We supply stone shops that make worktops, stairs and gravestones, and most of them still cut mitres on a second machine.
We want a five-axis stone bridge saw that one operator can load and run.

1. Volume: 60 a year. Works cost: no more than 40,000 US dollars each.
2. Slabs up to 3,200 x 2,000 mm and 1,000 kg, cut through to every edge.
3. Straight cuts through 60 mm and 45° mitres through 20 mm, in any direction. The blade must also work at any angle from upright to flat.
4. It takes the shops' own 400 mm diamond blades, which have a plain 50 mm bore, and gives 15 kW at the blade.
5. Cut edges are straight within 0.5 mm over 3 m.
6. Slabs arrive on edge, leaning up to 10°. One person must get a slab flat within a minute of setting it down. Working surface no higher than 650 mm.
7. Travel of at least 18 m/min along and across the slab.
8. It stands on an ordinary hall floor without building work, in 7.0 x 4.5 m with 3.7 m of height. Total mass below 5 t.
9. Supply: 380 V three-phase, 26 kW, and recycled water at 4 bar that carries grit.
10. The site puts a barrier round it. Opening the gate or pressing a stop button must bring the blade to rest within 3 s.
11. The maker is a steel fabricator with a small machine shop. Its gantry mill cuts 2 m in one stroke, and it has no boring mill for large frames.

The designer's answer:

**What the slab and the blade ask for**

At 15 kW and 3,000 rpm the blade has 48 N m, or 240 N at its 200 mm radius. Sawing forces are therefore small. The heavy cases are lifting the slab, accelerating the bridge, and keeping a long span straight. I estimate the bridge with saddle and head at 1.8 t, of which the saddle and head are 650 kg.

**A frame that needs no walls**

Concrete walls are stiff and cheap, but the site allows no building work. Two loose side frames would have to be made parallel on every floor. I weld both frames to one base of S235 tube, mostly 180 x 140 x 6, so their spacing is set in the shop. It stands on six feet with ten M20 jack screws. The price is a base that travels as one piece, over 3.1 m across its narrow side.

Rail seats are flat bars, welded in and milled after stress relief. The longest would be 3,760 mm, beyond the mill's stroke, so each seat on the beams and the bridge is two bars butt-welded 20 mm off the middle. None is longer than 1,900 mm, so each is milled in one stroke, but the two strokes must meet in line.

The two side beams stand 4.8 m apart, as do the bridge's feet, so neither pair can be faced in one stroke. Each beam is therefore welded and milled on its own, then bolted to the base on 5 mm stainless shims, ground to the measured gaps and blued in. The bridge's feet stand on such shims too. A beam's 24 M12 screws, at 30 kN each and a friction of 0.15, hold 108 kN; a foot's six M16, at 60 kN, hold 54 kN. Each drive pushes with 7.5 kN at most, and the weight only presses the shims together, so these joints neither slip nor open.

**Laying the slab down**

A fixed table needs a crane and a vacuum lifter to turn each slab. A table that tips to 85° takes the slab as it arrives. Three S355 stops carry its lower edge, about 3.3 kN each. With a 93 mm lever on a section of 60 x 24, that is 53 MPa. Even if a stiff slab stood on one stop alone, 158 MPa would be under half the yield stress.

The table weighs about 650 kg. With a full slab centred 785 mm behind the hinge, the moment is 12.7 kN m. The cylinders lie low under the deck, which keeps it at 575 mm, and start with an arm of 314 mm: 20 kN each. A slab that lies wholly over one cylinder asks 32.5 kN of it. A 63 mm piston gives 31 kN at 100 bar, so I take 80 mm, which gives 50 kN. Filling both takes 5.4 litres, or 41 s at 8 l/min; coming down takes 3.7 litres and 28 s.

Near 71° the slab's centre passes over the hinge and starts to pull, so the cylinders have load-holding valves for both directions. The pivots are chromed 40 mm pins in composite bushes, at about 20 MPa, or 33 MPa with the slab over one cylinder. Without a large boring mill, the welded ears are reamed in line by a guided bar clamped on the frame.

The deck is twenty pine timbers on M8 screws, cheap to replace when they are cut up. The upright blade can go 29 mm into the deck before its switch trips, and would strike screw heads sunk by only 20 mm, so they lie 40 mm down.

**A straight bridge over 4.84 m**

The girder is a welded S355 box, 250 x 350, with 25 mm flanges and 10 mm webs (I = 376 x 10⁶ mm⁴). The saddle and head at mid-span bend it by FL³/48EI = 0.2 mm. At 45° that moves the cut sideways as much, so it counts against the 0.5 mm. The ram and head also hang about 0.35 m in front of the girder's middle and twist it, which moves the blade's rim by roughly 0.1 mm more. A 250 mm square tube with 10 mm walls would bend by 0.8 mm.

Driving one end only would save a servo. But the guide blocks stand 400 mm apart on a 4,840 mm span, so any play there grows twelvefold at the far end. Both ends are driven.

**One feed drive, used three times**

Both Y drives and the X drive each have a 1.5 kW servo, a 20:1 planetary reducer and a 30-tooth helical pinion of 200 mm a turn. At 2,000 rpm this gives 20 m/min. Each pushes 7.2 x 20 x 0.93 / 0.0318 = 4.2 kN. Accelerating the bridge at 1 m/s² takes 1.8 kN of the pair's 8.4 kN. With the saddle at one end, that carriage bears about 11 kN. Even if one size 35 block took it all, it is rated at 49.5 kN. Slotted motor plates set the mesh.

**Raising the head**

The ram and head weigh about 490 kg, or 4.8 kN. A 40 x 10 ball screw with a 5:1 reducer is rated here at 10 kN, and a spring brake holds it without power. The screw rides with the ram and its motor stands in line on top. That reaches 3.27 m with the ram up, so the ceiling allows it and no belt is needed.

**Turning and tilting the blade**

Direct-drive torque motors would be free of gear play, but the cost aim rules them out. Both head axes use a braked 1 kW catalogue servo and a 121:1 cycloidal reducer with its own moment bearings, which together give 460 N m. About the vertical axis, cutting needs 240 N x 0.13 m = 31 N m with the blade upright, and up to 240 N x 0.495 m = 119 N m with it flat. Tilting needs about 150 N m to hold the motor, guard and blade out sideways. A trunnion in a floating 6208 bearing carries the cradle's other side.

**Getting 60 mm under the motor**

An ordinary 15 kW motor has a shaft height of 160 mm, which leaves 40 mm of a 400 mm blade. I buy a low one, 90 mm from axis to underside, and put the blade on its shaft. Apart from a rubber flap that bends, the water nozzles now hang lowest, at 123 mm, and leave 77 mm.

The blade has no keyway, and hard braking could undo its nut. The inner flange is keyed and the outer one sits on a hexagon, so neither can turn the nut. The left-hand thread tightens in the cut.

**Sheet, plate and bought parts**

At 60 a year there are no castings to pay for. Heavy pieces are laser- or plasma-cut plate, welded, relieved and then machined. Most covers are 2 mm sheet, folded and powder-coated. Rails, racks, screw, reducers, motors, cylinders and electrical units are bought.

**Leads, hoses and slurry**

Drag chains serve Y, X and Z. The spindle lead, tilt lead and water hose pass down a 70 mm bore in the swivel reducer, which turns ±185°, so no slip ring is needed. A rotary union takes the water across the tilt axis. Ahead of it and of the water valve, a strainer with a 0.1 mm screen keeps back the grit; it is flushed through a cock with its own drain hose. Pleated bellows close the X guides. The Y rails lie open and rely on double wipers and a timed oiler.

**Building and servicing it**

The base comes first, then its side beams, table, Y guides and carriages. The bridge is built complete on a stand, craned on to its shims, and dowelled at its right foot only; clearance holes at the left take up the span. Rack drives, cabinet, chains and covers follow. For a blade change the guard's lid comes off by two knobs and two latches. The bellows peel off.

**Check against the brief**

The open question on mitres in point 3 holds up the release: the longer bridge and base that it may call for are missing from the model that follows.

1. Cost: not costed; parts and hours must be priced against the 40,000 dollars before release. The shared feed drives, geared head axes, tube base and pine deck serve it. The process suits 60 a year.
2. Slab and reach: met. The blade's centre travels 12 mm past each end of the table. With the blade facing forward it stops 43 mm short of the rear edge; turning the head 180° covers that strip.
3. Cuts: met for straight cuts, only in part for mitres near the table's edges and for a blade tilted past about 67°. 77 mm straight. At 45° the rim hangs 141 mm below the blade's centre and the nozzle 99 mm, which leaves 42 mm. Within about 190 mm of the table's ends and 115 mm of its rear edge, a mitre can lean one way only. May such a piece be cut free and pushed inward? If not, bridge and base must grow by those 190 mm at each end and 115 mm at the rear; the bridge's seats, then 4,140 mm long, need three bars each to suit the mill. Tilt is 0 to 90°, but past about 67° the guard's lid touches down before the blade. A flat blade stays about 60 mm above the deck, so it works only on thicker stone. Thinner stone must lie on loose bearers 70 mm high, 645 mm above the floor, but 662 mm with the jacks fully raised: the buyer must say whether the 650 mm may be passed there, or the table must sit lower. Eight of pine, 1 m long, come with the machine and are not drawn; how they grip the stone is to be tested. A thin slab must first be cut into pieces that can be laid on them by hand, and the bearers must be off the table before it tips: the stops stand only 36 mm above the deck, so stone on bearers would slide over them.
4. Blade and power: met, with 400 mm, a 50 mm arbor and 15 kW.
5. Straightness: to be tested. The head's weight uses about 0.3 mm in bending and twist; the girder's own sag, about 0.2 mm, must be milled out of its rail seats.
6. Loading: met by calculation, at 85°, 28 s to come down and a 575 mm deck.
7. Travel: met, 20 m/min.
8. Site: size met, 6.3 x 4.05 m with the pendant straight out and the bridge and head at the ends of their travel, and 3.29 m high with the jacks fully raised. Mass is estimated at 4.5 t, to be weighed. Floor load is to be worked out for the worst corner: with a slab, the jack screws average 5.4 kN each, or 19 MPa under a 19 mm tip, and pads to spread it aren't in the model yet.
9. Supply: power not shown. The pump never runs with the saw, but 23 kW of motors draw about 26 kW, which leaves nothing for the controls. How far the axes' power must be held down at full saw load has to be worked out. Water flow at 4 bar is to be tested, with the strainer's pressure loss. Grit: met above 0.1 mm by the strainer, without which all of it would reach the valve and the rotary union; if the screen clogs, the flow switch stops the saw. Finer slurry passes, and how long the union's seals stand it is to be tested.
10. Stopping: to be tested. About 4.3 kJ at 48 N m takes 0.6 s.
11. Maker's limits: met for boring, by the guided reaming bar. Milling is to be tested: each half of a seat fits one stroke, but the halves must meet in line. The side beams and the bridge's feet need no common stroke, as ground shims level them.

Two further weak spots remain. The open Y rails will need wiping in gritty shops, until covers are designed for them. The Z switch also keeps only the upright blade off the deck's screws: tilted by 20°, the blade could go right through the 75 mm timbers before it trips, and a struck head can throw a blade segment. The control therefore lets the rim go no more than 10 mm into the deck at any tilt, 30 mm short of the heads, but nothing else guards a tilted blade. A second limit that follows the tilt, independent of the control, must be added before release.

design.py (build123d, millimetres) builds the pieces and their assembly, and ends with product, the parts list, where each made piece names the folder of its shop programs. Part 1 of 5:

FILE: design.py
"""Five-axis monoblock stone bridge saw: base, bridge (Y), saddle (X), ram (Z), fork (C), cradle (A), spindle, and a tilting table."""

import math
from contextlib import contextmanager
from functools import cache, partial

from build123d import *


# Shop allowances
GRIND = 0.4  # comes off a housing's foot
WELD_STOCK = 3  # the least that is milled off a seat, once its weldment is stress-relieved
PLATE, GROUND = 25, 24  # as bought, and ground on both faces
SEAT_T, SEAT_STOCK, SHOULDER_H = 25, 5, 4  # rail seats, and the shoulder that rail and rack lie against
SEAT_JOINT = 20  # the long seats are two bars, butt-welded here, each within the gantry mill's stroke
SKIN = 2  # sheet of the covers
LEAD_IN = 1
SPIGOT_PLAY = 0.15  # in a milled bore
TOOLING_HOLE = 7  # holds a plate on the mill
CLINCH_HOLE = 5.4  # for an M4 self-clinching nut
PITCH = {3: 0.5, 4: 0.7, 5: 0.8, 6: 1, 8: 1.25, 10: 1.5, 12: 1.75, 16: 2, 20: 2.5}
CORE = {3: 2.5, 4: 3.3, 5: 4.2, 6: 5, 8: 6.8, 10: 8.5, 12: 10.2, 16: 14, 20: 17.5}
CLEAR = {3: 3.4, 4: 4.5, 5: 5.5, 6: 6.6, 8: 9, 10: 11, 12: 13.5, 16: 17.5}

# Base and side frames. x = 0 is the machine's middle, y = 0 the table's front edge.
FRAME_X = 2420  # middle of a side frame
FRONT_Y, REAR_Y = 370, 2090  # middles of the posts and base beams
TUBE_W, TUBE_D, TUBE_WALL = 180, 140, 6
FOOT_T, FOOT_W, CORNER_FOOT_IN = 20, 280, 310
JACK_SPOTS = {"corner": [(50, -108), (50, 108)], "middle": [(0, 108)]}
BASE_LOW = 112
BASE_TOP = BASE_LOW + TUBE_W
POST_TOP = 1255
POST_PLUGS = [(-60, 215 - FOOT_T), (-60, 1080 - FOOT_T)]
FRAME_IN, FRAME_OUT = FRAME_X - TUBE_W / 2, FRAME_X + TUBE_W / 2
MID_Y, BAY = (FRONT_Y + REAR_Y) / 2, REAR_Y - FRONT_Y - TUBE_D
BASE_FRONT, BASE_REAR = FRONT_Y - TUBE_D / 2, REAR_Y + TUBE_D / 2
GUSSET_RUN, GUSSET_RISE, GUSSET_D, GUSSET_T = 200, 325, 130, 8
PANELS, PANEL_SET = 3, 40
KNEE_T, KNEE_W = 8, 170
TOP_TUBE_H, PAD_T = 120, 20
PAD_Z = POST_TOP + TOP_TUBE_H
KNEE_EDGE = [(0, BASE_TOP), (210, BASE_TOP), (210, 980), (710, PAD_Z - 35), (710, PAD_Z)]  # from the rear post
BEAM_FRONT, BEAM_REAR = -190, 2920
BEAM_Y, BEAM_L = (BEAM_FRONT + BEAM_REAR) / 2, BEAM_REAR - BEAM_FRONT
PADS = {"Short pad": (170, [525, 1040, 1555, 2815]), "Long pad": (360, [BEAM_FRONT + 180, 2160])}
PAD_SCREWS = {"Short pad": [(x, y) for x in (-45, 45) for y in (-30, 30)], "Long pad": [(x, y) for x in (-45, 45) for y in (60, 140)]}  # reached between the stiffeners
BEAM_SCREWS = [(x, y + off) for name, (_, ys) in PADS.items() for y in ys for x, off in PAD_SCREWS[name]]
SHIM_T = 5  # under the side beams and the bridge's feet, before grinding to the measured gaps
BEAM_FLANGE_T, BEAM_WEB_H, STIFFENER_T = 15, 155, 8
BEAM_LOW = PAD_Z + PAD_T + SHIM_T
SEAT_Z = BEAM_LOW + BEAM_FLANGE_T + BEAM_WEB_H + SEAT_T
STIFFENERS = {"Wide stiffener": (210, [BEAM_FRONT + 105]), "Stiffener": (115, [312, 837, 1362, 1887, 2578]), "Narrow stiffener": (60, [2160, BEAM_REAR - 30])}
END_PLATE_T = 10
CAP_W, CAP_TOP, CAP_LIP = 280, 1690, 22
CAP_SPOTS = [(x, z) for x in (-79, 79) for z in (1275, 1582)]

# Table
TABLE_W, TABLE_D, TABLE_LOW = 3200, 2000, 380
EDGE_W, EDGE_H, RIB_W, RIB_H = 60, 120, 100, 60
TABLE_TOP = TABLE_LOW + EDGE_H
HINGE_X, HINGE_Y, HINGE_Z = 845, 215, 335
TIE_X = 1200  # base ties and the ribs that rest on them
REST_YS, REST_H = (900, 1900), 40
SENSOR_TAB_Y, SENSOR_TAB_Z = 1750, 354
SCREWED_YS, PLAIN_YS, TAPPED_WALL = (250, 1750), (750, 1250), 8  # bearers
TIMBER_W, TIMBER_H, TIMBER_SINK, PAIR_PITCH = 141, 75, 50, 324
TIMBER_XS = [(k - 4.5) * PAIR_PITCH + s * (TIMBER_W / 2 + 1) for k in range(10) for s in (-1, 1)]
TABLE_TILT = 85
STOP_BAR_XS, STOP_BLOCK_T, STOP_POCKET_T = (-850, 0, 850), 15, 25
STOP_HALF, STOP_LOW, STOP_TOP, STOP_TOE = 55, -45, 54, 15
SLAB_STOP_R, SLAB_STOP_L, SLAB_STOP_T, STOP_PIN_D = 30, 165, 24, 16  # turned up, a stop stands 36 above the deck
STOP_RELIEF, STOP_SWITCH_Y = SLAB_STOP_R + 2, 38
PLUNGER_D, PLUNGER_THREAD, PLUNGER_STROKE = 10, 16, 8
PIN_D, BUSH_D, EYE_R, EYE_W, EAR_T, EAR_GAP = 40, 44, 38, 25, 20, 26
PIN_GRIP = EAR_GAP + 2 * EAR_T
PIN_FLAT = 20.5  # on each pin's head, against its keeper
HINGE_PAD_T, HINGE_PLATE_T, HINGE_PLATE_LOW = 25, 20, 185
HINGE_SPOTS = [(x, z) for x in (-52, 52) for z in (210, 265)]
CLEVIS_Y, CLEVIS_Z, LUG_Y = 540, 100, 1375  # the cylinders' pins
CYLINDER_CLOSED, CYLINDER_NECK = 860, 70
CYLINDER_PORTS, HOSE_Y, HOSE_Z = (105, 685), 1000, BASE_LOW - 20
HOSE_XS, HOSE_REACH, HOSE_DROP = (60, 88), 113, 40  # hose ends, from the clevis pin: a hose keeps its length, and bends to R136
UNION_D, UNION_L = 18, 42
CYLINDER_L = math.hypot(LUG_Y - CLEVIS_Y, HINGE_Z - CLEVIS_Z)
CYLINDER_SLOPE = math.degrees(math.atan2(HINGE_Z - CLEVIS_Z, LUG_Y - CLEVIS_Y))
RAISED_RUN = HINGE_Y + (LUG_Y - HINGE_Y) * math.cos(math.radians(TABLE_TILT)) - CLEVIS_Y
RAISED_RISE = HINGE_Z + (LUG_Y - HINGE_Y) * math.sin(math.radians(TABLE_TILT)) - CLEVIS_Z
CYLINDER_OPEN, BARREL_R = math.hypot(RAISED_RUN, RAISED_RISE), 47.5
CYLINDER_STROKE = CYLINDER_OPEN - CYLINDER_CLOSED
UP_SWITCH_Z, UP_TAB_Y, UP_TAB_T = 330, 418, 10  # this switch sees the right barrel when the table is up

# Profile rails to ISO 12090-1, by size
RAIL_W, RAIL_H, RAIL_WAIST, RAIL_PITCH, RAIL_SINK = {35: 34, 30: 28}, {35: 29, 30: 26}, {35: 25, 30: 20.5}, 80, 12
GUIDE_H, BLOCK_W, BLOCK_L, BLOCK_HOLES, BLOCK_THREAD = {35: 55, 30: 45}, {35: 70, 30: 60}, {35: 112, 30: 97}, {35: 50, 30: 40}, {35: 12, 30: 10}
Y_RAIL_L, X_RAIL_L, Z_RAIL_L = 3000, 3760, 1100
BLOCK_SINK = {35: 9, 30: 8}  # counterbores over the blocks' screws
BUFFER = 30  # across and high

# Rack drives of X and Y
MODULE, TEETH, FEED_A_TURN = 2, 30, 200
TOOTH_PITCH, PINION_R = FEED_A_TURN / TEETH, FEED_A_TURN / (2 * math.pi)
HELIX = math.acos(math.pi * MODULE / TOOTH_PITCH)
RACK_W, RACK_PITCH, RACK_SINK, RAIL_TO_RACK = 24, 125, 7, 50
Y_RACK_L, X_RACK_L = 2600, 3440
MESH = RACK_W - MODULE + PINION_R  # from the rack's back to the pinion's axis
MOTOR_PLATE_T = 12
SLOT_SPOTS = [(x, y) for x in (-25, 50) for y in (-78, 78)]
SWITCH_OFF = 108  # each overtravel switch opens when it runs off the rack's end
PLANET_SPIGOT, PLANET_CIRCLE, PLANET_NECK, PLANET_SHAFT, PLANET_REACH, PLANET_L = 90, 120, 30, 32, 88, 130
SERVO_W, SERVO_SPIGOT, SERVO_CIRCLE, SERVO_SHAFT, SERVO_SHAFT_L, SERVO_FLANGE = 130, 110, 145, 22, 55, 12  # 130 servo face
FEED_SERVO_L, LIFT_SERVO_L, HEAD_SERVO_L = 180, 250, 200
FEED_RATIO, LIFT_RATIO, HEAD_RATIO = 20, 5, 121

# Bridge. Its origin is its middle, level with the top of the end carriages.
BRIDGE_Y, BRIDGE_Z = 1400, SEAT_Z + GUIDE_H[35] + GROUND
CARRIAGE_IN, CARRIAGE_OUT, CARRIAGE_HALF = -153, 143, 310
Y_BLOCKS = [(-RAIL_TO_RACK, y) for y in (-200, 200)]
Y_BUFFER = (65, SEAT_Z + 28)
Y_RANGE = [BEAM_FRONT + BUFFER + CARRIAGE_HALF - BRIDGE_Y, BEAM_REAR - BUFFER - CARRIAGE_HALF - BRIDGE_Y]
FOOT_BOLTS = [(x, s * y) for x, y in ((-122, 160), (-122, 265), (-50, 265)) for s in (-1, 1)]
FOOT_DOWELS = [(-122, -212), (-122, 212)]
GIRDER_L, GIRDER_W, GIRDER_H, GIRDER_LOW, GIRDER_FLANGE_T, GIRDER_WEB_T = 4800, 250, 350, 20, 25, 10
GIRDER_TOP, GIRDER_RIBS = GIRDER_LOW + GIRDER_H, 9
TOP_RAIL_Y, FRONT_RAIL_Z = -90, 125
X_SEAT_Z, X_SEAT_Y = GIRDER_TOP + SEAT_T, -GIRDER_W / 2 - SEAT_T
X_RACK_Y = TOP_RAIL_Y + RAIL_TO_RACK
X_TRAVEL, X_BUFFER = 3240, (85, GIRDER_TOP + 30)  # between the buffers; the switches leave 3224
HOOD_TOP, HOOD_CREASE, HOOD_LEAN, HOOD_CHAMFER, HOOD_SKIRT = 538, 215, 95, 120, -134
HOOD_SPOTS = [(x, -GROUND / 2) for x in (-100, 90)]
LEAD_Z, LEAD_HOLE, LEAD_PLATE_T = 57, 32, 4  # where the leads enter an end cover
LEDGE_Z, LEDGE_FRONT, LEDGE_LIP = -18, -228, 26
BELLOWS_END = FRAME_X + CARRIAGE_IN - SKIN
LEDGE_SPOTS, HANGER_T = [((k - 2.5) * 420, 65) for k in range(6)], 4
BELLOWS_FRONT, BELLOWS_REAR, BELLOWS_LOW, BELLOWS_DROP, BELLOWS_TOP = -226, 172, -14, 368, 474
PLEAT, PLEATS, FRAME_BAND = 45, 52, 35  # each bellows works between 420 and 3670 long, which is 78% of its 4680 of cloth
BELLOWS_SPOTS = [(BELLOWS_FRONT + 23, z) for z in (32, 236, 440)] + [(y, BELLOWS_TOP - 13) for y in (-30, 125)]

# Drag chains
CHAIN_H, CHAIN_ROOM, CHAIN_PITCH, CHAIN_R, CHAIN_WALL, CHAIN_RIB, ANCHOR_T = 50, 35, 56, 125, 8, 1.5, 5
CHAIN_W = {axis: inside + 2 * CHAIN_WALL for axis, inside in (("Y", 175), ("X", 150), ("Z", 100))}
ANCHOR_SPOTS = [(-15, -25), (-15, 25)]
CHAIN_SPAN = 2 * CHAIN_R + CHAIN_H + 2 * ANCHOR_T  # between the faces that its two anchors are screwed to
Y_CHAIN_X, Y_CHAIN_END, Y_TRAY_Z, Y_CHAIN_RUN = 2692, 1640, 1283, 630
X_CHAIN_Y, X_CHAIN_END, X_TRAY_Z, X_TRAY_L, X_CHAIN_RUN = 245, -305, 50, 1300, 900
Z_CHAIN_X = -148
CHAIN_LANES = {  # side by side across the drag chains; spindle power lies apart from the sensors
    "Y left": -81, "sensors": -69, "X": -56, "Z": -41, "C": -26, "A": -11, "spindle": 7, "water": 33, "oil": 54, "Y right": 66, "Y front": 77, "Y rear": 83,
}

# Saddle. Its origin is the bridge's, moved along with it.
SADDLE_X, SADDLE_HALF, CHEEK_T = 150, 210, 8
SADDLE_BACK, SADDLE_UNDER = X_SEAT_Y - GUIDE_H[35], X_SEAT_Z + GUIDE_H[35]
SADDLE_FACE, SADDLE_DECK = SADDLE_BACK - GROUND, SADDLE_UNDER + GROUND
PLATE_BACK, DECK_UNDER, DECK_TOP = SADDLE_BACK + WELD_STOCK, SADDLE_UNDER - WELD_STOCK, SADDLE_DECK + WELD_STOCK  # as rolled, round the milled seats
SADDLE_LOW, SADDLE_TOP, SADDLE_REAR, SADDLE_WALL = -9, 621, 290, 541
STRAP_T, STRAP_L, STRAP_H = 8, 190, 70
X_BLOCK_X, X_PINION_X, DECK_HOLE = 140, -55, (62, -142)
X_RANGE = [-X_TRAVEL / 2 - SADDLE_X, X_TRAVEL / 2 - SADDLE_X]
Z_RAIL_X = 150
Z_BLOCKS = [(x, z) for x in (-Z_RAIL_X, Z_RAIL_X) for z in (30, 561)]

# Ram. Its origin lies on the C axis, under the shelf.
C_Y, RAM_Z, Z_RANGE = 930, 1197, [-37, 413]  # the blade stands 2 clear of the deck, and goes 29 into it before the switch trips
RAM_DY, RAM_DZ = BRIDGE_Y - C_Y, BRIDGE_Z - RAM_Z  # the saddle's origin, seen from the ram's
Z_SEAT_Y, Z_SEAT_W = SADDLE_FACE - GUIDE_H[30] + RAM_DY, 40
RAM_BACK = Z_SEAT_Y - Z_SEAT_W
RAM_T, RAM_HALF, RAM_TOP, Z_RAIL_MID = 20, 190, 1135, 580
RAM_FACE = RAM_BACK - RAM_T
HORN_T, HORN_TOP = 20, 1268
SCREW_Y, SCREW_D, SCREW_LEAD, JOURNAL, SCREW_END = 199, 40, 10, 30, 22
HOUSING_HALF, HOUSING_H, HOUSING_LIP, HOUSING_BOLT_X, HOUSING_SINK, Z_BUFFER_X = 85, 40, 8, 52, 16, 68
HOUSING_PAD_T, HOUSING_D, HOUSING_DOWEL_X, SWITCH_CAM_D = 5, 75 - GRIND, 70, 80
HOUSING_FOOT = RAM_BACK + HOUSING_PAD_T - SCREW_Y
RETAINER_T, RETAINER_SPOTS = 14, [(x, y) for x in (-34, 34) for y in (-26, 26)]
FIXED_Z, NUT_H = 1069, 80  # underside of the upper bearing housing; the nut lies wholly inside its own
NUT_Z = FIXED_Z - BUFFER + Z_RANGE[0]  # top of the nut housing
FLOATING_Z = NUT_Z - NUT_H - Z_RANGE[1] - BUFFER  # top of the lower bearing housing
THREAD_TOP, THREAD_LOW = FIXED_Z + HOUSING_LIP, FLOATING_Z - HOUSING_LIP - 4
NUT_BOLTS = [(x, z) for x in (-50, 50) for z in (-13, -36)]
NUT_ANGLES = (45, 135, 225, 315)
Z_TRIP, SWITCH_GAP, SWITCH_CAM = 6, 3, (102, 590)  # one switch sees the upper housing and one the cam, so far before the buffers
Z_SWITCHES = [(72, FIXED_Z + Z_RANGE[0] + Z_TRIP - RAM_DZ), (SWITCH_CAM[0], SWITCH_CAM[1] + Z_RANGE[1] - Z_TRIP - RAM_DZ)]
Z_CHAIN_END = 1060
COVER_HALF, COVER_REAR, COVER_TOP = 235, 220, 1525
COVER_LINE = [(COVER_REAR, COVER_TOP), (-135, COVER_TOP, 70), (-225, 800, 600), (-225, -5, 35), (-145, -5)]
STAND_OFFS = [(177, 155 + 320 * k) for k in range(4)]
COVER_CABLE = (-185, SCREW_Y - 10)
C_SPIGOT, C_CIRCLE, C_ANGLES, C_MOTOR_Y, C_MOTOR_Z, C_BORE = 200, 226, range(-45, 226, 30), -115, 100, 70
C_OUT_CIRCLE, C_PILOT = 134, 90

# Fork and cradle. Their origin lies on the A axis, in the middle.
A_Y, A_Z = 1075, RAM_Z - 270
FORK_HALF, FORK_FRONT, FORK_REAR, FORK_TOP, FORK_LOW = 295, -225, 128, 242, -205
FORK_IN, FORK_SEAT = FORK_HALF - PLATE, FORK_HALF - WELD_STOCK
A_SPIGOT, A_CIRCLE, A_MOTOR_X, A_PILOT = 180, 208, 55, 60
A_OUT_CIRCLE, A_OUT_ANGLES = 124, range(-18, 199, 36)
CRADLE_LEFT, CRADLE_RIGHT, CRADLE_FRONT, CRADLE_REAR = -214, 239, -150, 110
TRUNNION_X, A_OUT_X = CRADLE_LEFT - PLATE + WELD_STOCK, CRADLE_RIGHT + PLATE - WELD_STOCK
CAP_SEAT_D, A_SEAT_D, TRUNNION_SEAT_D, A_OUT_SEAT_D = 142, 236, 100, 156  # faced with their bores, after welding
TRUNNION_PILOT, TRUNNION_CIRCLE, CAP_SPIGOT, CAP_CIRCLE = 45, 74, 100, 118
A_STOP_R, A_STOP_AT = 75, 143
A_STOP_ANGLES = (A_STOP_AT - 20, A_STOP_AT + 90 + 20)
A_CABLE_HOLE = (-70, 165)
BOXES = {  # side, front, rear, and the line of the band
    "left": (-1, -85, 73, [(-FORK_HALF, 115), (-390, 115), (-495, 25), (-495, -180), (-470, FORK_LOW), (-FORK_HALF, FORK_LOW)]),
    "right": (1, -125, FORK_REAR, [(FORK_HALF, -175), (565, -175), (565, 215, 20), (FORK_HALF, 215)]),
}
SPINDLE_DROP, MOTOR_HALF_W, MOTOR_HALF_H, MOTOR_FRONT, MOTOR_REAR = 150, 100, 90, -215, 255
MOTOR_BOLTS = [(x, y) for x in (-70, 70) for y in (-120, 80)]
MOTOR_DOWELS = [(-70, -20), (70, -20)]
ROTARY_X, ROTARY_OUT, ROTARY_SPOTS = 195, 146, [(-15, 32), (10, 32)]  # the water's rotary union, on the A axis

# Guard and blade. Their origin lies on the spindle's axis, behind the guard's back plate.
GUARD_Y, GUARD_BACK_T, GUARD_D, GUARD_T = -239, 6, 68, 3
GUARD_HALF, GUARD_LOW, GUARD_KNEE, GUARD_TOP, GUARD_ROOF = 375, -57, 65, 312, 168
GUARD_LINE = [(GUARD_HALF, GUARD_LOW), (GUARD_HALF, GUARD_KNEE), (GUARD_ROOF, GUARD_TOP), (-GUARD_ROOF, GUARD_TOP), (-GUARD_HALF, GUARD_KNEE), (-GUARD_HALF, GUARD_LOW)]
GUARD_SLOPE = math.degrees(math.atan2(GUARD_HALF - GUARD_ROOF, GUARD_TOP - GUARD_KNEE))
LID_Y = -GUARD_D - GUARD_T
HUB_LINE, HUB_D = [(116, GUARD_LOW), (116, 45), (68, 100), (-68, 100), (-116, 45), (-116, GUARD_LOW)], 22
KNOB_SPOTS = [(-330, -38), (330, -38)]
LID_PIN_X, LID_PIN_D = 352, 8
LATCH_ALONG = 245  # up the guard's slope
LATCH_SPOTS, HOOK_ROOT, BAIL_Z = [(-24, 0), (-42, 0)], 5, 5
HANGER_SPOTS, MANIFOLD_SPOTS = ([(y, z) for y in (-22, -42)] for z in (-35, -10))  # in the rim, on the left and on the right
FLAP_SPOTS = [(y, -72) for y in (-20, -52)]
NOSE_CIRCLE, NOSE_PILOT = 116, 80
BLADE_D, BLADE_CORE, BLADE_Y, ARBOR, FLANGE_D, FLANGE_T, ARBOR_KEY = 400, 2.4, -36, 50, 140, 20, 8  # 50 mm blade arbor
ARBOR_KEYWAY = ARBOR / 2 + 3.3
ARBOR_HEX, ARBOR_PILOT = 41, 5  # drive and centre the outer flange; a plain-bored blade passes over both

# Cabinet and pendant
CABINET_BACK, CABINET_FACE, CABINET_REAR, CABINET_LOW, CABINET_TOP = FRAME_OUT + 10, 2825, 1500, 260, 1245
CABINET_BOLTS = [(y, z) for y in (470, 1330) for z in (340, 1160)]
PLATE_STUDS, CABINET_BRACKET_YS = [(y, z) for y in (420, 1415) for z in (335, 1170)], (560, 1300)
BACKPLATE_T, SPACER_L = 5, 15
BACKPLATE_X = CABINET_BACK + SKIN + SPACER_L + BACKPLATE_T
OPENING_FRONT, OPENING_REAR, DOOR_T = BASE_FRONT + 25, CABINET_REAR - 40, 15
SEAL_RIM_W, SEAL_RIM_T, DOOR_SEAL_T = 20, 6, 10  # the door squeezes its hollow seal to 7
DOOR_TUBE, DOOR_FRAME = 30, (350, 1422, CABINET_LOW + 30, CABINET_TOP - 30)  # front, rear, low, top
VENT_SPOTS, VENT_W, VENT_HOLE = [(2695, 1160), (2695, 380)], 150, 125
LAMP_SPOTS, PANEL_HOLE = [(2772, 1055), (2772, 985)], 22.3
DOOR_HINGE_ZS, DOOR_PIN = (385, 805), (1, 7)
LOCK_SPOTS, ISOLATOR_SPOT, ENTRY_Z, MAINS_SPOT = [(OPENING_REAR - 18, z) for z in (450, 1055)], (1370, 900), 1120, (2660, 400)
ENTRY_X, ENTRY_W, ENTRY_H, GATE_SPOT = 2660, 110, 56, (2620, 720)
PACK_Y, PACK_SPOTS = 1830, [(x, y) for x in (-125, 125) for y in (-180, 180)]
PACK_X, PACK_Z = FRAME_OUT + 165, 250
VALVE_Y = 1900
OILER_X, OILER_Y, OILER_Z, OILER_SPOTS = CABINET_BACK + 62, 2040, 1185, [(0, -72), (0, 72)]
DISTRIBUTOR_SPOTS, WEB_DISTRIBUTORS, DECK_DISTRIBUTOR = [(-30, 0), (30, 0)], [(-2190, 150), (2190, 150)], (150, 40)
SENSOR_BOX_AT, SENSOR_BOX_SPOTS = (115, 190), [(-72, 0), (72, 0)]
STOP_BOX_AT, STOP_BOX_SPOTS, STOP_PAD_T, STOP_BOX_D = (540, 1100), [(0, -46), (0, 46)], 8, 65
ARM_X, ARM_Y, ARM_LOW, ARM_Z, ARM_TUBE, ARM_L, ARM_SWING = 2710, 140, 1275, 1780, 70, 760, -40  # the bridge passes 100 from it, a hand's gap to ISO 13854

# Datums of the links, as the machine stands
BRIDGE = Pos(0, BRIDGE_Y, BRIDGE_Z)
SADDLE = BRIDGE * Pos(SADDLE_X, 0, 0)
RAM = Pos(SADDLE_X, C_Y, RAM_Z)
HEAD = Pos(SADDLE_X, A_Y, A_Z)
GUARD = HEAD * Pos(0, GUARD_Y, -SPINDLE_DROP)
ABOUT, OVER = Rot(0, 0, 180), Rot(180, 0, 0)
SIDES = (-1, 1)
CUT = Mode.SUBTRACT


# Features. Each works in the BuildPart that calls it.


def at_x(x):
    """The plane of (y, z), looking right."""
    return Plane.YZ.offset(x)


def at_y(y):
    """The plane of (x, z), looking to the front."""
    return Plane.XZ.offset(-y)


def at_z(z):
    return Plane.XY.offset(z)


def circle_of(d, angles):
    angles = [(k + 0.5) * 360 / angles for k in range(angles)] if isinstance(angles, int) else angles
    return [(d / 2 * math.cos(math.radians(a)), d / 2 * math.sin(math.radians(a))) for a in angles]


def row_of(length, pitch):
    count = int((length - 18) // pitch) + 1
    return [(k - (count - 1) / 2) * pitch for k in range(count)]


def squares(middles, side):
    return [(u + a * side / 2, v + b * side / 2) for u, v in middles for a in SIDES for b in SIDES]


def moved(spots, u, v, turn=0):
    """A hole pattern, turned and then shifted."""
    return [(p.X + u, p.Y + v) for p in (Vector(*s).rotate(Axis.Z, turn) for s in spots)]


def block(x0, x1, y0, y1, z0, z1, mode=Mode.ADD):
    with Locations(((x0 + x1) / 2, (y0 + y1) / 2, (z0 + z1) / 2)):
        Box(abs(x1 - x0), abs(y1 - y0), abs(z1 - z0), mode=mode)


def rectangle(u0, u1, v0, v1, r=0):
    return [(u0, v0, r), (u1, v0, r), (u1, v1, r), (u0, v1, r)]


def octagon(half_u, half_v, corner):
    half = [(half_u, corner - half_v), (half_u, half_v - corner), (half_u - corner, half_v), (corner - half_u, half_v)]
    return half + [(-u, -v) for u, v in half]


def outline(plane, corners):
    """A sketch through the corners (u, v), or (u, v, radius)."""
    with BuildSketch(plane) as sketch:
        Polygon(*[c[:2] for c in corners], align=None)
        for u, v, radius in (c for c in corners if len(c) == 3 and c[2]):
            fillet(sketch.vertices().sort_by_distance((u, v, 0))[0], radius)
    return sketch.sketch


def slab(plane, corners, thickness, mode=Mode.ADD):
    extrude(outline(plane, corners), thickness, dir=plane.z_dir, mode=mode)


def turned(profile, plane=Plane.XY, mode=Mode.ADD):
    """The profile (radius, height), revolved about the plane's normal."""
    revolve(outline(Plane(plane.location * Plane.XZ.location), profile), Axis(plane.origin, plane.z_dir), mode=mode)


def rounds(plane, spots, d, height, mode=Mode.ADD):
    """Cylinders that stand on the plane; a negative height hangs them under it."""
    with Locations(*[plane.location * Pos(u, v, height / 2) for u, v in spots]):
        Cylinder(d / 2, abs(height), mode=mode)


def holes(plane, spots, d, depth):
    """Holes into the plane; a negative depth drills them from its other side."""
    rounds(plane, spots, d, -depth, CUT)


def tapped(plane, spots, d, depth):
    """Blind threads, drilled three pitches deeper."""
    holes(plane, spots, d, depth)
    holes(plane, spots, CORE[d], depth + math.copysign(3 * PITCH[d], depth))


def counterbored(plane, spots, d, depth, sink):
    holes(plane, spots, CLEAR[d], depth)
    holes(plane, spots, {6: 11, 8: 15, 10: 18}[d], math.copysign(sink, depth))


def bore(plane, spot, d, depth):
    """An H7 bore with a lead-in at its mouth."""
    holes(plane, [spot], d, depth)
    with Locations(plane.location * Pos(*spot) * (OVER if depth > 0 else Pos())):
        Cone(d / 2 + LEAD_IN, d / 2, LEAD_IN, align=(Align.CENTER, Align.CENTER, Align.MIN), mode=CUT)


def milled_seat(plane, spots, long, wide):
    """Flats that are sunk in a plate after welding."""
    for u, v in spots:
        slab(plane, rectangle(u - long / 2, u + long / 2, v - wide / 2, v + wide / 2, 9), -WELD_STOCK, CUT)


def seated_bore(plane, d, seat, depth):
    """A bore in a round flat that is sunk after welding."""
    sink = math.copysign(WELD_STOCK, depth)
    holes(plane, [(0, 0)], seat, sink)
    bore(plane.offset(-sink), (0, 0), d, depth)


def tube(plane, w, h, wall, length):
    """A hollow section to EN 10219."""
    slab(plane, rectangle(-w / 2, w / 2, -h / 2, h / 2, 1.5 * wall), length)
    slab(plane, rectangle(wall - w / 2, w / 2 - wall, wall - h / 2, h / 2 - wall, 0.5 * wall), length, CUT)


def folded(plane, line, spans, t):
    """Sheet of thickness t, bent along the line and lying to its left. A corner is (u, v), with an inside radius of t, or (u, v, outside radius).
    spans: from where to where the sheet reaches along the plane's normal; one pair, or a pair for each corner."""
    spans = spans if isinstance(spans, list) else [spans] * len(line)
    points = [plane.from_local_coords(c[:2]) for c in line]
    ways = [(b - a).normalized() for a, b in zip(points, points[1:])]
    start = points[0]
    for k, way in enumerate(ways):
        left, end, turn = plane.z_dir.cross(way), points[k + 1], 0
        if k + 1 < len(ways):
            turn = math.atan2(ways[k + 1].dot(left), ways[k + 1].dot(way))
            radius = (line[k + 1][2] if len(line[k + 1]) == 3 else 2 * t) - (t if turn < 0 else 0)
            setback = radius * math.tan(abs(turn) / 2)
            end -= way * setback
        (lo0, hi0), (lo1, hi1), length = spans[k], spans[k + 1], (end - start).length
        slab(Plane(start, way, left), [(0, -lo0), (length, -lo1), (length, -hi1), (0, -hi0)], t)
        if turn:
            side = math.copysign(1, turn)
            revolve(outline(Plane(end, left, way), rectangle(0, t, lo1, hi1)), Axis(end + left * side * radius, plane.z_dir * side), math.degrees(abs(turn)))
            start = points[k + 1] + ways[k + 1] * setback


def bent_corners(line, t):
    """The outline of a plate that closes a folded band."""
    return [line[0], *[c if len(c) == 3 else (*c, 2 * t) for c in line[1:-1]], line[-1]]


def flat_bar(x, y, z):
    """A sawn length of flat bar that stands on the origin."""
    with BuildPart() as bar:
        block(-x / 2, x / 2, -y / 2, y / 2, 0, z)
    return bar.part


def sawn_tube(plane, w, h, wall, length):
    with BuildPart() as sawn:
        tube(plane, w, h, wall, length)
    return sawn.part


def cut_plate(plane, corners, thickness):
    with BuildPart() as plate:
        slab(plane, corners, thickness)
    return plate.part


# Base and side frames


def make_corner_foot():
    with BuildPart() as foot:
        slab(Plane.XY, rectangle(-CORNER_FOOT_IN, FOOT_W / 2, -FOOT_W / 2, FOOT_W / 2, 8), FOOT_T)
        holes(at_z(FOOT_T), JACK_SPOTS["corner"], 20, FOOT_T)
        holes(at_z(FOOT_T), moved(JACK_SPOTS["corner"], -280, 0), 18, FOOT_T)  # for M16 anchors
    return foot.part


def make_middle_foot():
    with BuildPart() as foot:
        slab(Plane.XY, rectangle(-FOOT_W / 2, FOOT_W / 2, -FOOT_W / 2, FOOT_W / 2, 8), FOOT_T)
        holes(at_z(FOOT_T), JACK_SPOTS["middle"], 20, FOOT_T)
    return foot.part


def make_leg():
    return sawn_tube(Plane.XY, TUBE_W, TUBE_D, TUBE_WALL, BASE_LOW - FOOT_T)


def make_post():
    with BuildPart() as post:
        tube(Plane.XY, TUBE_W, TUBE_D, TUBE_WALL, POST_TOP - FOOT_T)
        holes(at_y(-TUBE_D / 2), POST_PLUGS, 19, TUBE_WALL)
    return post.part


def make_base_beam():
    return sawn_tube(at_x(-FRAME_IN), TUBE_D, TUBE_W, TUBE_WALL, 2 * FRAME_IN)


def make_sill():
    return sawn_tube(at_y(BAY / 2), TUBE_W, TUBE_W, TUBE_WALL, BAY)


def make_gusset():
    return cut_plate(at_y(GUSSET_T / 2), [(0, 12), (0, GUSSET_RISE), (-GUSSET_RUN, 0), (-12, 0)], GUSSET_T)


def make_gusset_strip():
    """Lies on the two gussets' slope, mitred to the beam and to the post."""
    slope = math.hypot(GUSSET_RUN, GUSSET_RISE)
    ends = [(0, 0), (slope, 0), (slope + GUSSET_T * GUSSET_RISE / GUSSET_RUN, GUSSET_T), (-GUSSET_T * GUSSET_RUN / GUSSET_RISE, GUSSET_T)]
    return cut_plate(at_y(GUSSET_D / 2), ends, GUSSET_D)


def make_side_panel():
    half = BAY / PANELS / 2
    with BuildPart() as panel:
        folded(Plane.XY, [(45, half), (0, half, 9), (0, -half, 9), (45, -half)], (0, POST_TOP - BASE_TOP), 3)
    return panel.part


def make_top_tube():
    return sawn_tube(Plane.XZ, TUBE_W, TOP_TUBE_H, TUBE_WALL, BASE_REAR - BEAM_FRONT)


def make_knee_plate():
    with BuildPart() as knee:
        slab(at_x(-KNEE_T / 2), bent_corners(KNEE_EDGE, 4) + [(0, PAD_Z)], KNEE_T)
        holes(at_x(KNEE_T / 2), [(180, POST_TOP)], 70, KNEE_T)  # takes the crane's bar
    return knee.part


def make_knee_strip():
    with BuildPart() as strip:
        folded(Plane.YZ, KNEE_EDGE, (KNEE_T - KNEE_W / 2, KNEE_W / 2 - KNEE_T), 4)
    return strip.part


def beam_pad(name, t, d):
    """A pad, or the shim on it, with the holes for the side beam's screws."""
    with BuildPart() as pad:
        add(flat_bar(TUBE_W, PADS[name][0], t))
        holes(at_z(t), PAD_SCREWS[name], d, t)
    return pad.part


def make_short_pad():
    return beam_pad("Short pad", PAD_T, 12)


def make_short_shim():
    return beam_pad("Short pad", SHIM_T, CLEAR[12])


def make_long_shim():
    return beam_pad("Long pad", SHIM_T, CLEAR[12])


def make_long_pad():
    return beam_pad("Long pad", PAD_T, 12)


def make_beam_flange():
    with BuildPart() as flange:
        add(flat_bar(TUBE_W, BEAM_L, BEAM_FLANGE_T))
        holes(at_z(BEAM_FLANGE_T), moved(BEAM_SCREWS, 0, -BEAM_Y), CLEAR[12], BEAM_FLANGE_T)
    return flange.part


def make_beam_web():
    return flat_bar(10, BEAM_L, BEAM_WEB_H)


def make_wide_stiffener():
    return flat_bar(STIFFENER_T, STIFFENERS["Wide stiffener"][0], BEAM_WEB_H)


def make_stiffener():
    return flat_bar(STIFFENER_T, STIFFENERS["Stiffener"][0], BEAM_WEB_H)


def make_narrow_stiffener():
    return flat_bar(STIFFENER_T, STIFFENERS["Narrow stiffener"][0], BEAM_WEB_H)


def rack_spots(length):
    return [(8, y) for y in row_of(length, RACK_PITCH)]


def beam_seat(start, end):
    """The side beam's top flange. Rail and rack lie against the two sides of its shoulder."""
    with BuildPart() as seat:
        block(-TUBE_W / 2, TUBE_W / 2, start, end, -SEAT_T, 0)
        block(RAIL_W[35] / 2 - RAIL_TO_RACK, 0, start, end, 0, SHOULDER_H)
        holes(Plane.XY, [(-RAIL_TO_RACK, y) for y in row_of(Y_RAIL_L, RAIL_PITCH)], 8, SEAT_T)
        holes(Plane.XY, rack_spots(Y_RACK_L), 6, SEAT_T)
    return seat.part


def make_beam_seat():
    return beam_seat(-BEAM_L / 2, SEAT_JOINT)


def make_short_beam_seat():
    return beam_seat(SEAT_JOINT, BEAM_L / 2)


def make_beam_end_plate():
    half, top = TUBE_W / 2, Y_BUFFER[1] + 22
    with BuildPart() as plate:  # low before the rail, so that the blocks slide on
        slab(at_y(END_PLATE_T / 2), [(-half, POST_TOP), (half, POST_TOP), (half, top, 6), (10, top, 6), (10, SEAT_Z, 6), (-half, SEAT_Z)], END_PLATE_T)
        holes(at_y(-END_PLATE_T / 2), CAP_SPOTS, 6, END_PLATE_T)
        holes(at_y(-END_PLATE_T / 2), [Y_BUFFER], 8, END_PLATE_T)
    return plate.part


def make_beam_cap():
    half, waist, knee = CAP_W / 2, 102, 1375
    with BuildPart() as cap:
        folded(Plane.XY, [(-half, CAP_LIP), (-half, -SKIN), (half, -SKIN), (half, CAP_LIP)], (knee, CAP_TOP), SKIN)
        chin = [(half - 2 * SKIN, knee), (waist, 1325), (waist, POST_TOP - 3, 4)]
        slab(Plane.XZ, chin + [(-c[0], *c[1:]) for c in chin[::-1]], SKIN)
        holes(at_y(-SKIN), CAP_SPOTS, CLEAR[6], SKIN)
    return cap.part


def make_y_chain_tray():
    reach = Y_CHAIN_X - FRAME_OUT
    edge = reach + CHAIN_W["Y"] / 2 + 13
    with BuildPart() as tray:
        folded(Plane.XZ, [(0, 50), (0, -4), (edge, -4), (edge, 40)], (-40, 1400), 4)
        holes(Plane.XY, moved(ANCHOR_SPOTS, reach, 0, -90), CLEAR[6], 4)
    return tray.part


def make_hose_strap():
    low = HOSE_Z - 10
    with BuildPart() as strap:
        folded(Plane.YZ, [(-48, BASE_LOW), (-48, low), (48, low), (48, BASE_LOW)], (-20, 20), 3)
    return strap.part


def make_hose_bracket():
    with BuildPart() as bracket:
        block(HOSE_XS[0] - 18, HOSE_XS[1] + 18, -3, 3, -18, BASE_LOW - CLEVIS_Z + HOSE_DROP)
        holes(at_y(-3), [(x, 0) for x in HOSE_XS], UNION_D, 6)
    return bracket.part


# Table, its hinges and its rests


def make_hinge_pad():
    with BuildPart() as pad:
        block(-90, 90, -HINGE_PAD_T, 0, BASE_LOW, BASE_TOP)
        holes(at_y(-HINGE_PAD_T), HINGE_SPOTS, 12, HINGE_PAD_T)
    return pad.part


def make_hinge_plate():
    with BuildPart() as plate:
        block(-75, 75, -HINGE_PLATE_T, 0, HINGE_PLATE_LOW, BASE_TOP - 2)
        holes(at_y(-HINGE_PLATE_T), HINGE_SPOTS, CLEAR[12], HINGE_PLATE_T)
    return plate.part


def eye_plate(corners, t, d):
    """A plate with a round eye at the origin."""
    with BuildPart() as plate:
        slab(at_x(-t / 2), corners, t)
        rounds(at_x(-t / 2), [(0, 0)], 2 * EYE_R, t)
        bore(at_x(t / 2), (0, 0), d, t)
    return plate.part


def make_hinge_lug():
    back, low, high = BASE_FRONT - HINGE_PAD_T - HINGE_PLATE_T - HINGE_Y, HINGE_PLATE_LOW + 10 - HINGE_Z, BASE_TOP - 2 - HINGE_Z
    return eye_plate([(-EYE_R, 0), (-EYE_R, -70), (10, low), (back, low), (back, high), (EYE_R, 0)], EYE_W, BUSH_D)


def make_table_ear():
    rise = TABLE_LOW - HINGE_Z
    return eye_plate([(EYE_R, 0), (50, rise), (-50, rise), (-EYE_R, 0)], EAR_T, PIN_D)


def make_clevis_plate():
    wall, under = FRONT_Y + TUBE_D / 2 - CLEVIS_Y, BASE_LOW - CLEVIS_Z
    return eye_plate([(0, EYE_R), (-70, 50, 15), (wall + 12, 110), (wall, 110), (wall, under), (-200, under), (-200, 0), (wall, -EYE_R), (0, -EYE_R)], EAR_T, PIN_D)


PIN_R = PIN_D / 2 - 0.035  # 40 f7 with its chrome
CLIP_R, CLIP_AT, CLIP_W = 18.75, PIN_GRIP + 0.3, 1.85  # groove to DIN 471
PIN_L = PIN_GRIP + 8
PIN_PROFILE = [(0, -8), (23, -8), (24, -7), (24, 0), (PIN_R, 0), (PIN_R, PIN_L - 1.5), (PIN_R - 1.5, PIN_L), (0, PIN_L)]


def make_pivot_pin():
    with BuildPart() as pin:
        turned(PIN_PROFILE)
        turned(rectangle(CLIP_R, PIN_D, CLIP_AT, CLIP_AT + CLIP_W), mode=CUT)
        block(-PIN_D, PIN_D, PIN_FLAT, PIN_D, PIN_PROFILE[0][1], 0, CUT)
    return pin.part


def make_pin_keeper():
    return flat_bar(36, 10, 8)


def make_rest_block():
    with BuildPart() as rest:
        block(-30, 30, -30, 30, 0, REST_H)
        holes(at_z(REST_H), [(0, 0)], 20, REST_H)
    return rest.part


def make_sensor_tab():
    with BuildPart() as tab:
        folded(Plane.YZ, [(36, BASE_TOP - SENSOR_TAB_Z), (36, 0), (-22, 0)], (-20, 20), 5)
        holes(Plane.XY, [(0, 0)], 12, 5)
    return tab.part


def make_up_switch_tab():
    with BuildPart() as tab:
        block(-30, 30, 0, UP_TAB_T, BASE_TOP - UP_SWITCH_Z, 20)
        holes(Plane.XZ, [(0, 0)], 12, UP_TAB_T)
    return tab.part


def table_edge(length):
    """A side of the table's frame, mitred at both ends; its outer face lies on y = 0."""
    with BuildPart() as edge:
        tube(Plane((-length / 2, EDGE_W / 2, EDGE_H / 2), (0, 1, 0), (1, 0, 0)), EDGE_W, EDGE_H, TUBE_WALL, length)
        for s in SIDES:
            slab(Plane.XY, [(s * length / 2, 0), (s * length / 2, EDGE_W), (s * (length / 2 - EDGE_W), EDGE_W)], EDGE_H, CUT)
    return edge.part


def make_table_long_edge():
    return table_edge(TABLE_W)


def make_table_short_edge():
    return table_edge(TABLE_D)


def make_table_rib():
    return sawn_tube(at_y(TABLE_D / 2 - EDGE_W), RIB_W, RIB_H, TUBE_WALL, TABLE_D - 2 * EDGE_W)


def make_plain_bearer(wall=TUBE_WALL):
    return sawn_tube(at_x(EDGE_W - TABLE_W / 2), 60, EDGE_H - RIB_H, wall, TABLE_W - 2 * EDGE_W)


TIMBER_SCREW_XS = [x - math.copysign(15, x) for x in TIMBER_XS]


def make_tapped_bearer():
    with BuildPart() as bearer:
        add(make_plain_bearer(TAPPED_WALL))
        holes(at_z((EDGE_H - RIB_H) / 2), [(x, 0) for x in TIMBER_SCREW_XS], 8, TAPPED_WALL)
    return bearer.part


STOP_FOOT = [(-STOP_HALF, STOP_TOP), (-STOP_HALF, STOP_LOW - STOP_TOE, 3), (-SLAB_STOP_R, STOP_LOW - STOP_TOE, 3), (-SLAB_STOP_R, STOP_LOW, 3), (STOP_HALF, STOP_LOW)]


def make_stop_bar_block():
    """Backs the slab stop from the front, while the stop's heel bears on the table's edge: the pivot takes none of the slab's weight."""
    with BuildPart() as pad:
        slab(Plane.XY, STOP_FOOT + [(STOP_HALF, STOP_TOP, 3)], -STOP_BLOCK_T)
        holes(Plane.XY, [(0, 0)], STOP_PIN_D, STOP_BLOCK_T)
    return pad.part


def make_stop_pocket():
    """Holds the block off the table's edge. The stop lies on its floor, or stands against its upright."""
    r, back = SLAB_STOP_R, -STOP_RELIEF
    with BuildPart() as pocket:
        slab(Plane.XY, STOP_FOOT + [(STOP_HALF, -r), (35, -r), (30, back), (back, back, 8), (back, STOP_TOP - 9), (-r, STOP_TOP - 7), (-r, STOP_TOP)], STOP_POCKET_T)
        for y, d in ((0, PLUNGER_THREAD), (STOP_SWITCH_Y, 12)):
            holes(at_x(back), [(y, STOP_POCKET_T / 2)], d, STOP_HALF + back)
    return pocket.part


def make_slab_stop():
    """Turned up, it carries the slab's edge while the table tilts; turned down, it lies under the blade's path."""
    with BuildPart() as stop:
        slab(Plane.XY, [(0, -SLAB_STOP_R), (SLAB_STOP_L, -SLAB_STOP_R, 12), (SLAB_STOP_L, SLAB_STOP_R, 12), (0, SLAB_STOP_R)], SLAB_STOP_T)
        rounds(Plane.XY, [(0, 0)], 2 * SLAB_STOP_R, SLAB_STOP_T)
        holes(at_z(SLAB_STOP_T), [(0, 0)], STOP_PIN_D + 0.1, SLAB_STOP_T)
        with PolarLocations(SLAB_STOP_R, 2, 90, 180):  # the plunger locks it up and down
            Box(2 * PLUNGER_STROKE, PLUNGER_D + 0.4, 2 * SLAB_STOP_T, mode=CUT)
    return stop.part


def make_timber():
    spots = [(TIMBER_SCREW_XS[-1] - TIMBER_XS[-1], y - TABLE_D / 2) for y in SCREWED_YS]
    with BuildPart() as timber:
        slab(at_y(TABLE_D / 2), rectangle(-TIMBER_W / 2, TIMBER_W / 2, 0, TIMBER_H, 2), TABLE_D)
        holes(at_z(TIMBER_H), spots, CLEAR[8], TIMBER_H)
        holes(at_z(TIMBER_H), spots, 25, TIMBER_SINK)  # washers and heads lie 40 under the deck, below the upright blade's reach
    return timber.part


# Bridge


def drive_window(top, u, v, turn, t=GROUND):
    """The opening and the threads for a rack drive whose pinion stands at (u, v), and for its two switches."""
    slab(top, [(*p, 12) for p in moved([(-58, -58), (64, -58), (64, 58), (-58, 58)], u, v, turn)], -t, CUT)
    holes(top, moved(SLOT_SPOTS, u, v, turn), 8, t)
    holes(top, moved(SWITCH_SPOTS, u, v, turn), 12, t)


SWITCH_SPOTS = [(18 - MESH, s * SWITCH_OFF) for s in SIDES]
ARM_SPOTS = [(115, y) for y in (Y_CHAIN_END - BRIDGE_Y - 40, Y_CHAIN_END - BRIDGE_Y + 10)]


def make_end_carriage():
    with BuildPart() as carriage:
        block(CARRIAGE_IN, CARRIAGE_OUT, -CARRIAGE_HALF, CARRIAGE_HALF, -GROUND, 0)
        drive_window(Plane.XY, MESH, 0, 0)
        counterbored(Plane.XY, squares(Y_BLOCKS, BLOCK_HOLES[35]), 8, GROUND, BLOCK_SINK[35])
        holes(Plane.XY, FOOT_BOLTS, 16, GROUND)
        holes(Plane.XY, FOOT_DOWELS, 10, GROUND)
        holes(Plane.XY, ARM_SPOTS, 8, GROUND)
        for s in SIDES:
            tapped(at_y(s * CARRIAGE_HALF), HOOD_SPOTS, 6, -s * 14)
    return carriage.part


def make_stop_dog():
    return flat_bar(40, 40, 45)


def make_pinion_guard():
    near, far, half = RACK_W + 4, MESH + 70, 64
    with BuildPart() as guard:
        folded(Plane.XY, [(near, -half), (far, -half), (far, half), (near, half)], (4 - GROUND - GUIDE_H[35], -GROUND), 4)
    return guard.part


def make_lead_plate():
    """Stays on the end carriage with its leads when the end cover is lifted off."""
    with BuildPart() as plate:
        slab(Plane.XY, [(-32, -LEAD_Z), (32, -LEAD_Z), (32, 32, 6), (-32, 32, 6)], LEAD_PLATE_T)
        holes(at_z(LEAD_PLATE_T), [(0, 0)], LEAD_HOLE, LEAD_PLATE_T)
    return plate.part


def make_y_chain_arm():
    reach, drop, y = Y_CHAIN_X - FRAME_X, Y_TRAY_Z + CHAIN_SPAN - BRIDGE_Z, Y_CHAIN_END - BRIDGE_Y
    with BuildPart() as arm:
        folded(Plane.XZ, [(98, -GROUND - 4), (165, -GROUND - 4), (165, drop), (reach + CHAIN_W["Y"] / 2, drop)], (-y - 30, -y + 60), 4)
        holes(at_z(-GROUND), ARM_SPOTS, CLEAR[8], 4)
        holes(at_z(drop), moved(ANCHOR_SPOTS, reach, y, -90), CLEAR[6], -4)
    return arm.part


def make_motor_plate():
    with BuildPart() as plate:
        slab(Plane.XY, rectangle(-66, 74, -94, 94, 6), MOTOR_PLATE_T)
        with BuildSketch():  # the slots set the mesh
            with Locations(*SLOT_SPOTS):
                SlotOverall(15, CLEAR[8])
        extrude(amount=MOTOR_PLATE_T, mode=CUT)
        bore(at_z(MOTOR_PLATE_T), (0, 0), PLANET_SPIGOT, MOTOR_PLATE_T)
        holes(at_z(MOTOR_PLATE_T), circle_of(PLANET_CIRCLE, 4), CLEAR[8], MOTOR_PLATE_T)
    return plate.part


FOOT_EDGE = rectangle(CARRIAGE_IN + 3, GIRDER_L / 2 - FRAME_X, -295, 295, 6)


def make_foot_shim():
    with BuildPart() as shim:
        slab(Plane.XY, FOOT_EDGE, SHIM_T)
        holes(at_z(SHIM_T), FOOT_BOLTS, CLEAR[16], SHIM_T)
        holes(at_z(SHIM_T), FOOT_DOWELS, CLEAR[10], SHIM_T)
    return shim.part


def make_bridge_foot():
    with BuildPart() as foot:
        slab(at_z(SHIM_T), FOOT_EDGE, GIRDER_LOW - SHIM_T)
        holes(at_z(GIRDER_LOW), FOOT_BOLTS, CLEAR[16], GIRDER_LOW)
        holes(at_z(GIRDER_LOW), FOOT_DOWELS, 10, GIRDER_LOW)
    return foot.part


def make_girder_flange():
    return flat_bar(GIRDER_L, GIRDER_W, GIRDER_FLANGE_T)


def girder_web(spots):
    with BuildPart() as web:
        slab(Plane.XZ, rectangle(-GIRDER_L / 2, GIRDER_L / 2, GIRDER_LOW + GIRDER_FLANGE_T, GIRDER_TOP - GIRDER_FLANGE_T), GIRDER_WEB_T)
        holes(at_y(-GIRDER_WEB_T), spots, 6, GIRDER_WEB_T)
    return web.part


def make_rear_web():
    return girder_web([p for at in WEB_DISTRIBUTORS for p in moved(DISTRIBUTOR_SPOTS, *at)])


def make_front_web():
    return girder_web([p for s in SIDES for p in moved(LEDGE_SPOTS, s * BELLOWS_END / 2, 0)])


def make_girder_rib():
    with BuildPart() as rib:
        slab(at_x(-4), octagon(GIRDER_W / 2 - GIRDER_WEB_T, GIRDER_H / 2 - GIRDER_FLANGE_T, 15), 8)
        holes(at_x(4), [(0, 0)], 120, 8)
    return rib.part


def top_seat(start, end):
    with BuildPart() as seat:
        block(start, end, TOP_RAIL_Y - 22, TOP_RAIL_Y + 78, -SEAT_T, 0)
        block(start, end, TOP_RAIL_Y + RAIL_W[35] / 2, X_RACK_Y, 0, SHOULDER_H)
        holes(Plane.XY, [(x, TOP_RAIL_Y) for x in row_of(X_RAIL_L, RAIL_PITCH)], 8, SEAT_T)
        holes(Plane.XY, moved(rack_spots(X_RACK_L), X_PINION_X, X_RACK_Y, 90), 6, SEAT_T)
    return seat.part


def make_top_seat():
    return top_seat(-X_RAIL_L / 2, SEAT_JOINT)


def make_right_top_seat():
    return top_seat(SEAT_JOINT, X_RAIL_L / 2)


def front_seat(start, end):
    with BuildPart() as seat:
        block(start, end, -25, 25, -SEAT_T, 0)
        block(start, end, -25, -RAIL_W[35] / 2, 0, SHOULDER_H)
        holes(Plane.XY, [(x, 0) for x in row_of(X_RAIL_L, RAIL_PITCH)], 8, SEAT_T)
    return seat.part


def make_front_seat():
    return front_seat(-X_RAIL_L / 2, SEAT_JOINT)


def make_right_front_seat():
    return front_seat(SEAT_JOINT, X_RAIL_L / 2)


def make_buffer_post():
    with BuildPart() as post:
        block(0, 25, -25, 25, GIRDER_TOP - X_BUFFER[1], 22)
        holes(at_x(25), [(0, 0)], 8, 25)
    return post.part


def make_ledge():
    back = -GIRDER_W / 2
    with BuildPart() as ledge:
        folded(Plane.YZ, [(LEDGE_FRONT + SKIN, LEDGE_Z - LEDGE_LIP), (LEDGE_FRONT + SKIN, LEDGE_Z), (back, LEDGE_Z)], (-BELLOWS_END / 2, BELLOWS_END / 2), SKIN)
    return ledge.part


def make_ledge_hanger():
    with BuildPart() as hanger:
        block(-20, 20, LEDGE_Z + SKIN - LEDGE_SPOTS[0][1], 14, 0, HANGER_T)
        holes(at_z(HANGER_T), [(0, 0)], CLEAR[6], HANGER_T)
    return hanger.part


def make_x_chain_tray():
    back, edge = GIRDER_W / 2, X_CHAIN_Y + CHAIN_W["X"] / 2 + 12
    with BuildPart() as tray:
        folded(Plane.YZ, [(back, 45), (back, -3), (edge, -3), (edge, 40)], (-X_TRAY_L / 2, X_TRAY_L / 2), 3)
        holes(Plane.XY, moved(ANCHOR_SPOTS, 0, X_CHAIN_Y, 180), CLEAR[6], 3)
    return tray.part


def hood_lean(z):
    """How far the end cover's front has leant back at that height."""
    return HOOD_LEAN * (z - HOOD_CREASE) / (HOOD_TOP - HOOD_CREASE)

def make_right_hood():
    """Top, chamfer and outer wall of the bridge's end cover."""
    out, shoulder, front = CARRIAGE_OUT + SKIN, HOOD_TOP - HOOD_CHAMFER, CARRIAGE_HALF
    spans = [(-front, front - hood_lean(z) - 0.6) for z in (shoulder, shoulder, HOOD_TOP, HOOD_TOP)]
    with BuildPart() as hood:
        folded(Plane.XZ, [(out, -GROUND), (out, shoulder), (out - HOOD_CHAMFER, HOOD_TOP), (CARRIAGE_IN, HOOD_TOP)], spans, SKIN)
        slab(at_x(CARRIAGE_OUT), [(-front, -GROUND), (-spans[0][1], -GROUND), (-spans[0][1], shoulder - 2), (-front, HOOD_CREASE - 1)], SKIN)
        block(CARRIAGE_OUT, out, -front, 170, HOOD_SKIRT, -GROUND)  # skirt over the guide
    return hood.part


def make_right_hood_front():
    out, inner, y = CARRIAGE_OUT + SKIN, CARRIAGE_IN - SKIN, -CARRIAGE_HALF
    lean = Vector(0, HOOD_LEAN, HOOD_TOP - HOOD_CREASE).normalized()
    with BuildPart() as front:
        folded(Plane.YZ, [(y, -GROUND), (y, HOOD_CREASE), (y + HOOD_LEAN, HOOD_TOP)], (inner, out), SKIN)
        corner = Plane((out, y + HOOD_LEAN, HOOD_TOP), (1, 0, 0), Vector(1, 0, 0).cross(lean))
        slab(corner, [(0, 0), (-HOOD_CHAMFER, 0), (0, -HOOD_CHAMFER / lean.Z)], SKIN, CUT)
        for x in (inner, out - 40):  # drip tongues beside the side beam
            block(x, x + 40, y - SKIN, y, HOOD_SKIRT, -GROUND)
        holes(at_y(y - SKIN), HOOD_SPOTS, CLEAR[6], SKIN)
    return front.part


def make_left_hood():
    with BuildPart() as hood:
        mirror(make_right_hood(), Plane.YZ)
    return hood.part


def make_left_hood_front():
    with BuildPart() as front:
        mirror(make_right_hood_front(), Plane.YZ)
    return front.part


def make_hood_back():
    out, inner = CARRIAGE_OUT + SKIN, CARRIAGE_IN - SKIN
    with BuildPart() as back:
        slab(at_y(SKIN / 2), [(inner, -GROUND), (out, -GROUND), (out, HOOD_TOP - HOOD_CHAMFER), (out - HOOD_CHAMFER, HOOD_TOP), (inner, HOOD_TOP)], SKIN)
        holes(at_y(-SKIN / 2), HOOD_SPOTS, CLEAR[6], SKIN)
        slab(at_y(SKIN / 2), rectangle(MESH - 22, MESH + 22, -2 * GROUND, LEAD_Z + 22, 10), SKIN, CUT)  # drops over the leads
    return back.part


def make_hood_wall():
    """The end cover's inner wall, which straddles the girder and carries the bellows."""
    half, gap = CARRIAGE_HALF, GIRDER_W / 2 + 3
    with BuildPart() as wall:
        slab(at_x(-SKIN / 2), [(-half, -GROUND), (half, -GROUND), (half, HOOD_TOP), (HOOD_LEAN - half + 0.4, HOOD_TOP), (-half, HOOD_CREASE - 1)], SKIN)
        block(-SKIN, SKIN, -gap, gap, -GROUND, GIRDER_TOP + 3, CUT)
        holes(at_x(SKIN / 2), BELLOWS_SPOTS, CLINCH_HOLE, SKIN)
    return wall.part


def bellows_section(outer, inner, welt=False):
    """The band between two outlines of the bellows, each so far inside its crests. welt: the front runs on up to a straight hem, and the roof is sewn on behind it."""
    def line(k):
        return [(BELLOWS_FRONT + k, BELLOWS_LOW), (BELLOWS_FRONT + k, BELLOWS_TOP - k), (BELLOWS_REAR - k, BELLOWS_TOP - k), (BELLOWS_REAR - k, BELLOWS_DROP)]
    hem = [(BELLOWS_FRONT + outer, BELLOWS_TOP + 2), (BELLOWS_FRONT + inner, BELLOWS_TOP + 2), (BELLOWS_FRONT + inner, BELLOWS_TOP - outer)]
    low, corner, *rear = line(outer)
    return [low, *(hem if welt else [corner]), *rear] + line(inner)[::-1]


def make_bellows_frame():
    with BuildPart() as frame:
        slab(at_x(-SKIN / 2), bellows_section(0, FRAME_BAND), SKIN)
        holes(at_x(SKIN / 2), BELLOWS_SPOTS, CLEAR[4], SKIN)
    return frame.part


# Saddle

FRONT_BLOCKS = [(s * X_BLOCK_X, FRONT_RAIL_Z) for s in SIDES]
TOP_BLOCKS = [(s * X_BLOCK_X, TOP_RAIL_Y) for s in SIDES]
Z_ANCHOR_Z = SADDLE_DECK + 45
NUT_OIL_Z = NUT_Z - RAM_DZ + 7
BLOCK_SEAT = (BLOCK_L[35] + 10, BLOCK_W[35] + 10)
DRIVE_SEAT, DRIVE_SEAT_AT = (250, 156), (X_PINION_X, X_RACK_Y + 62)
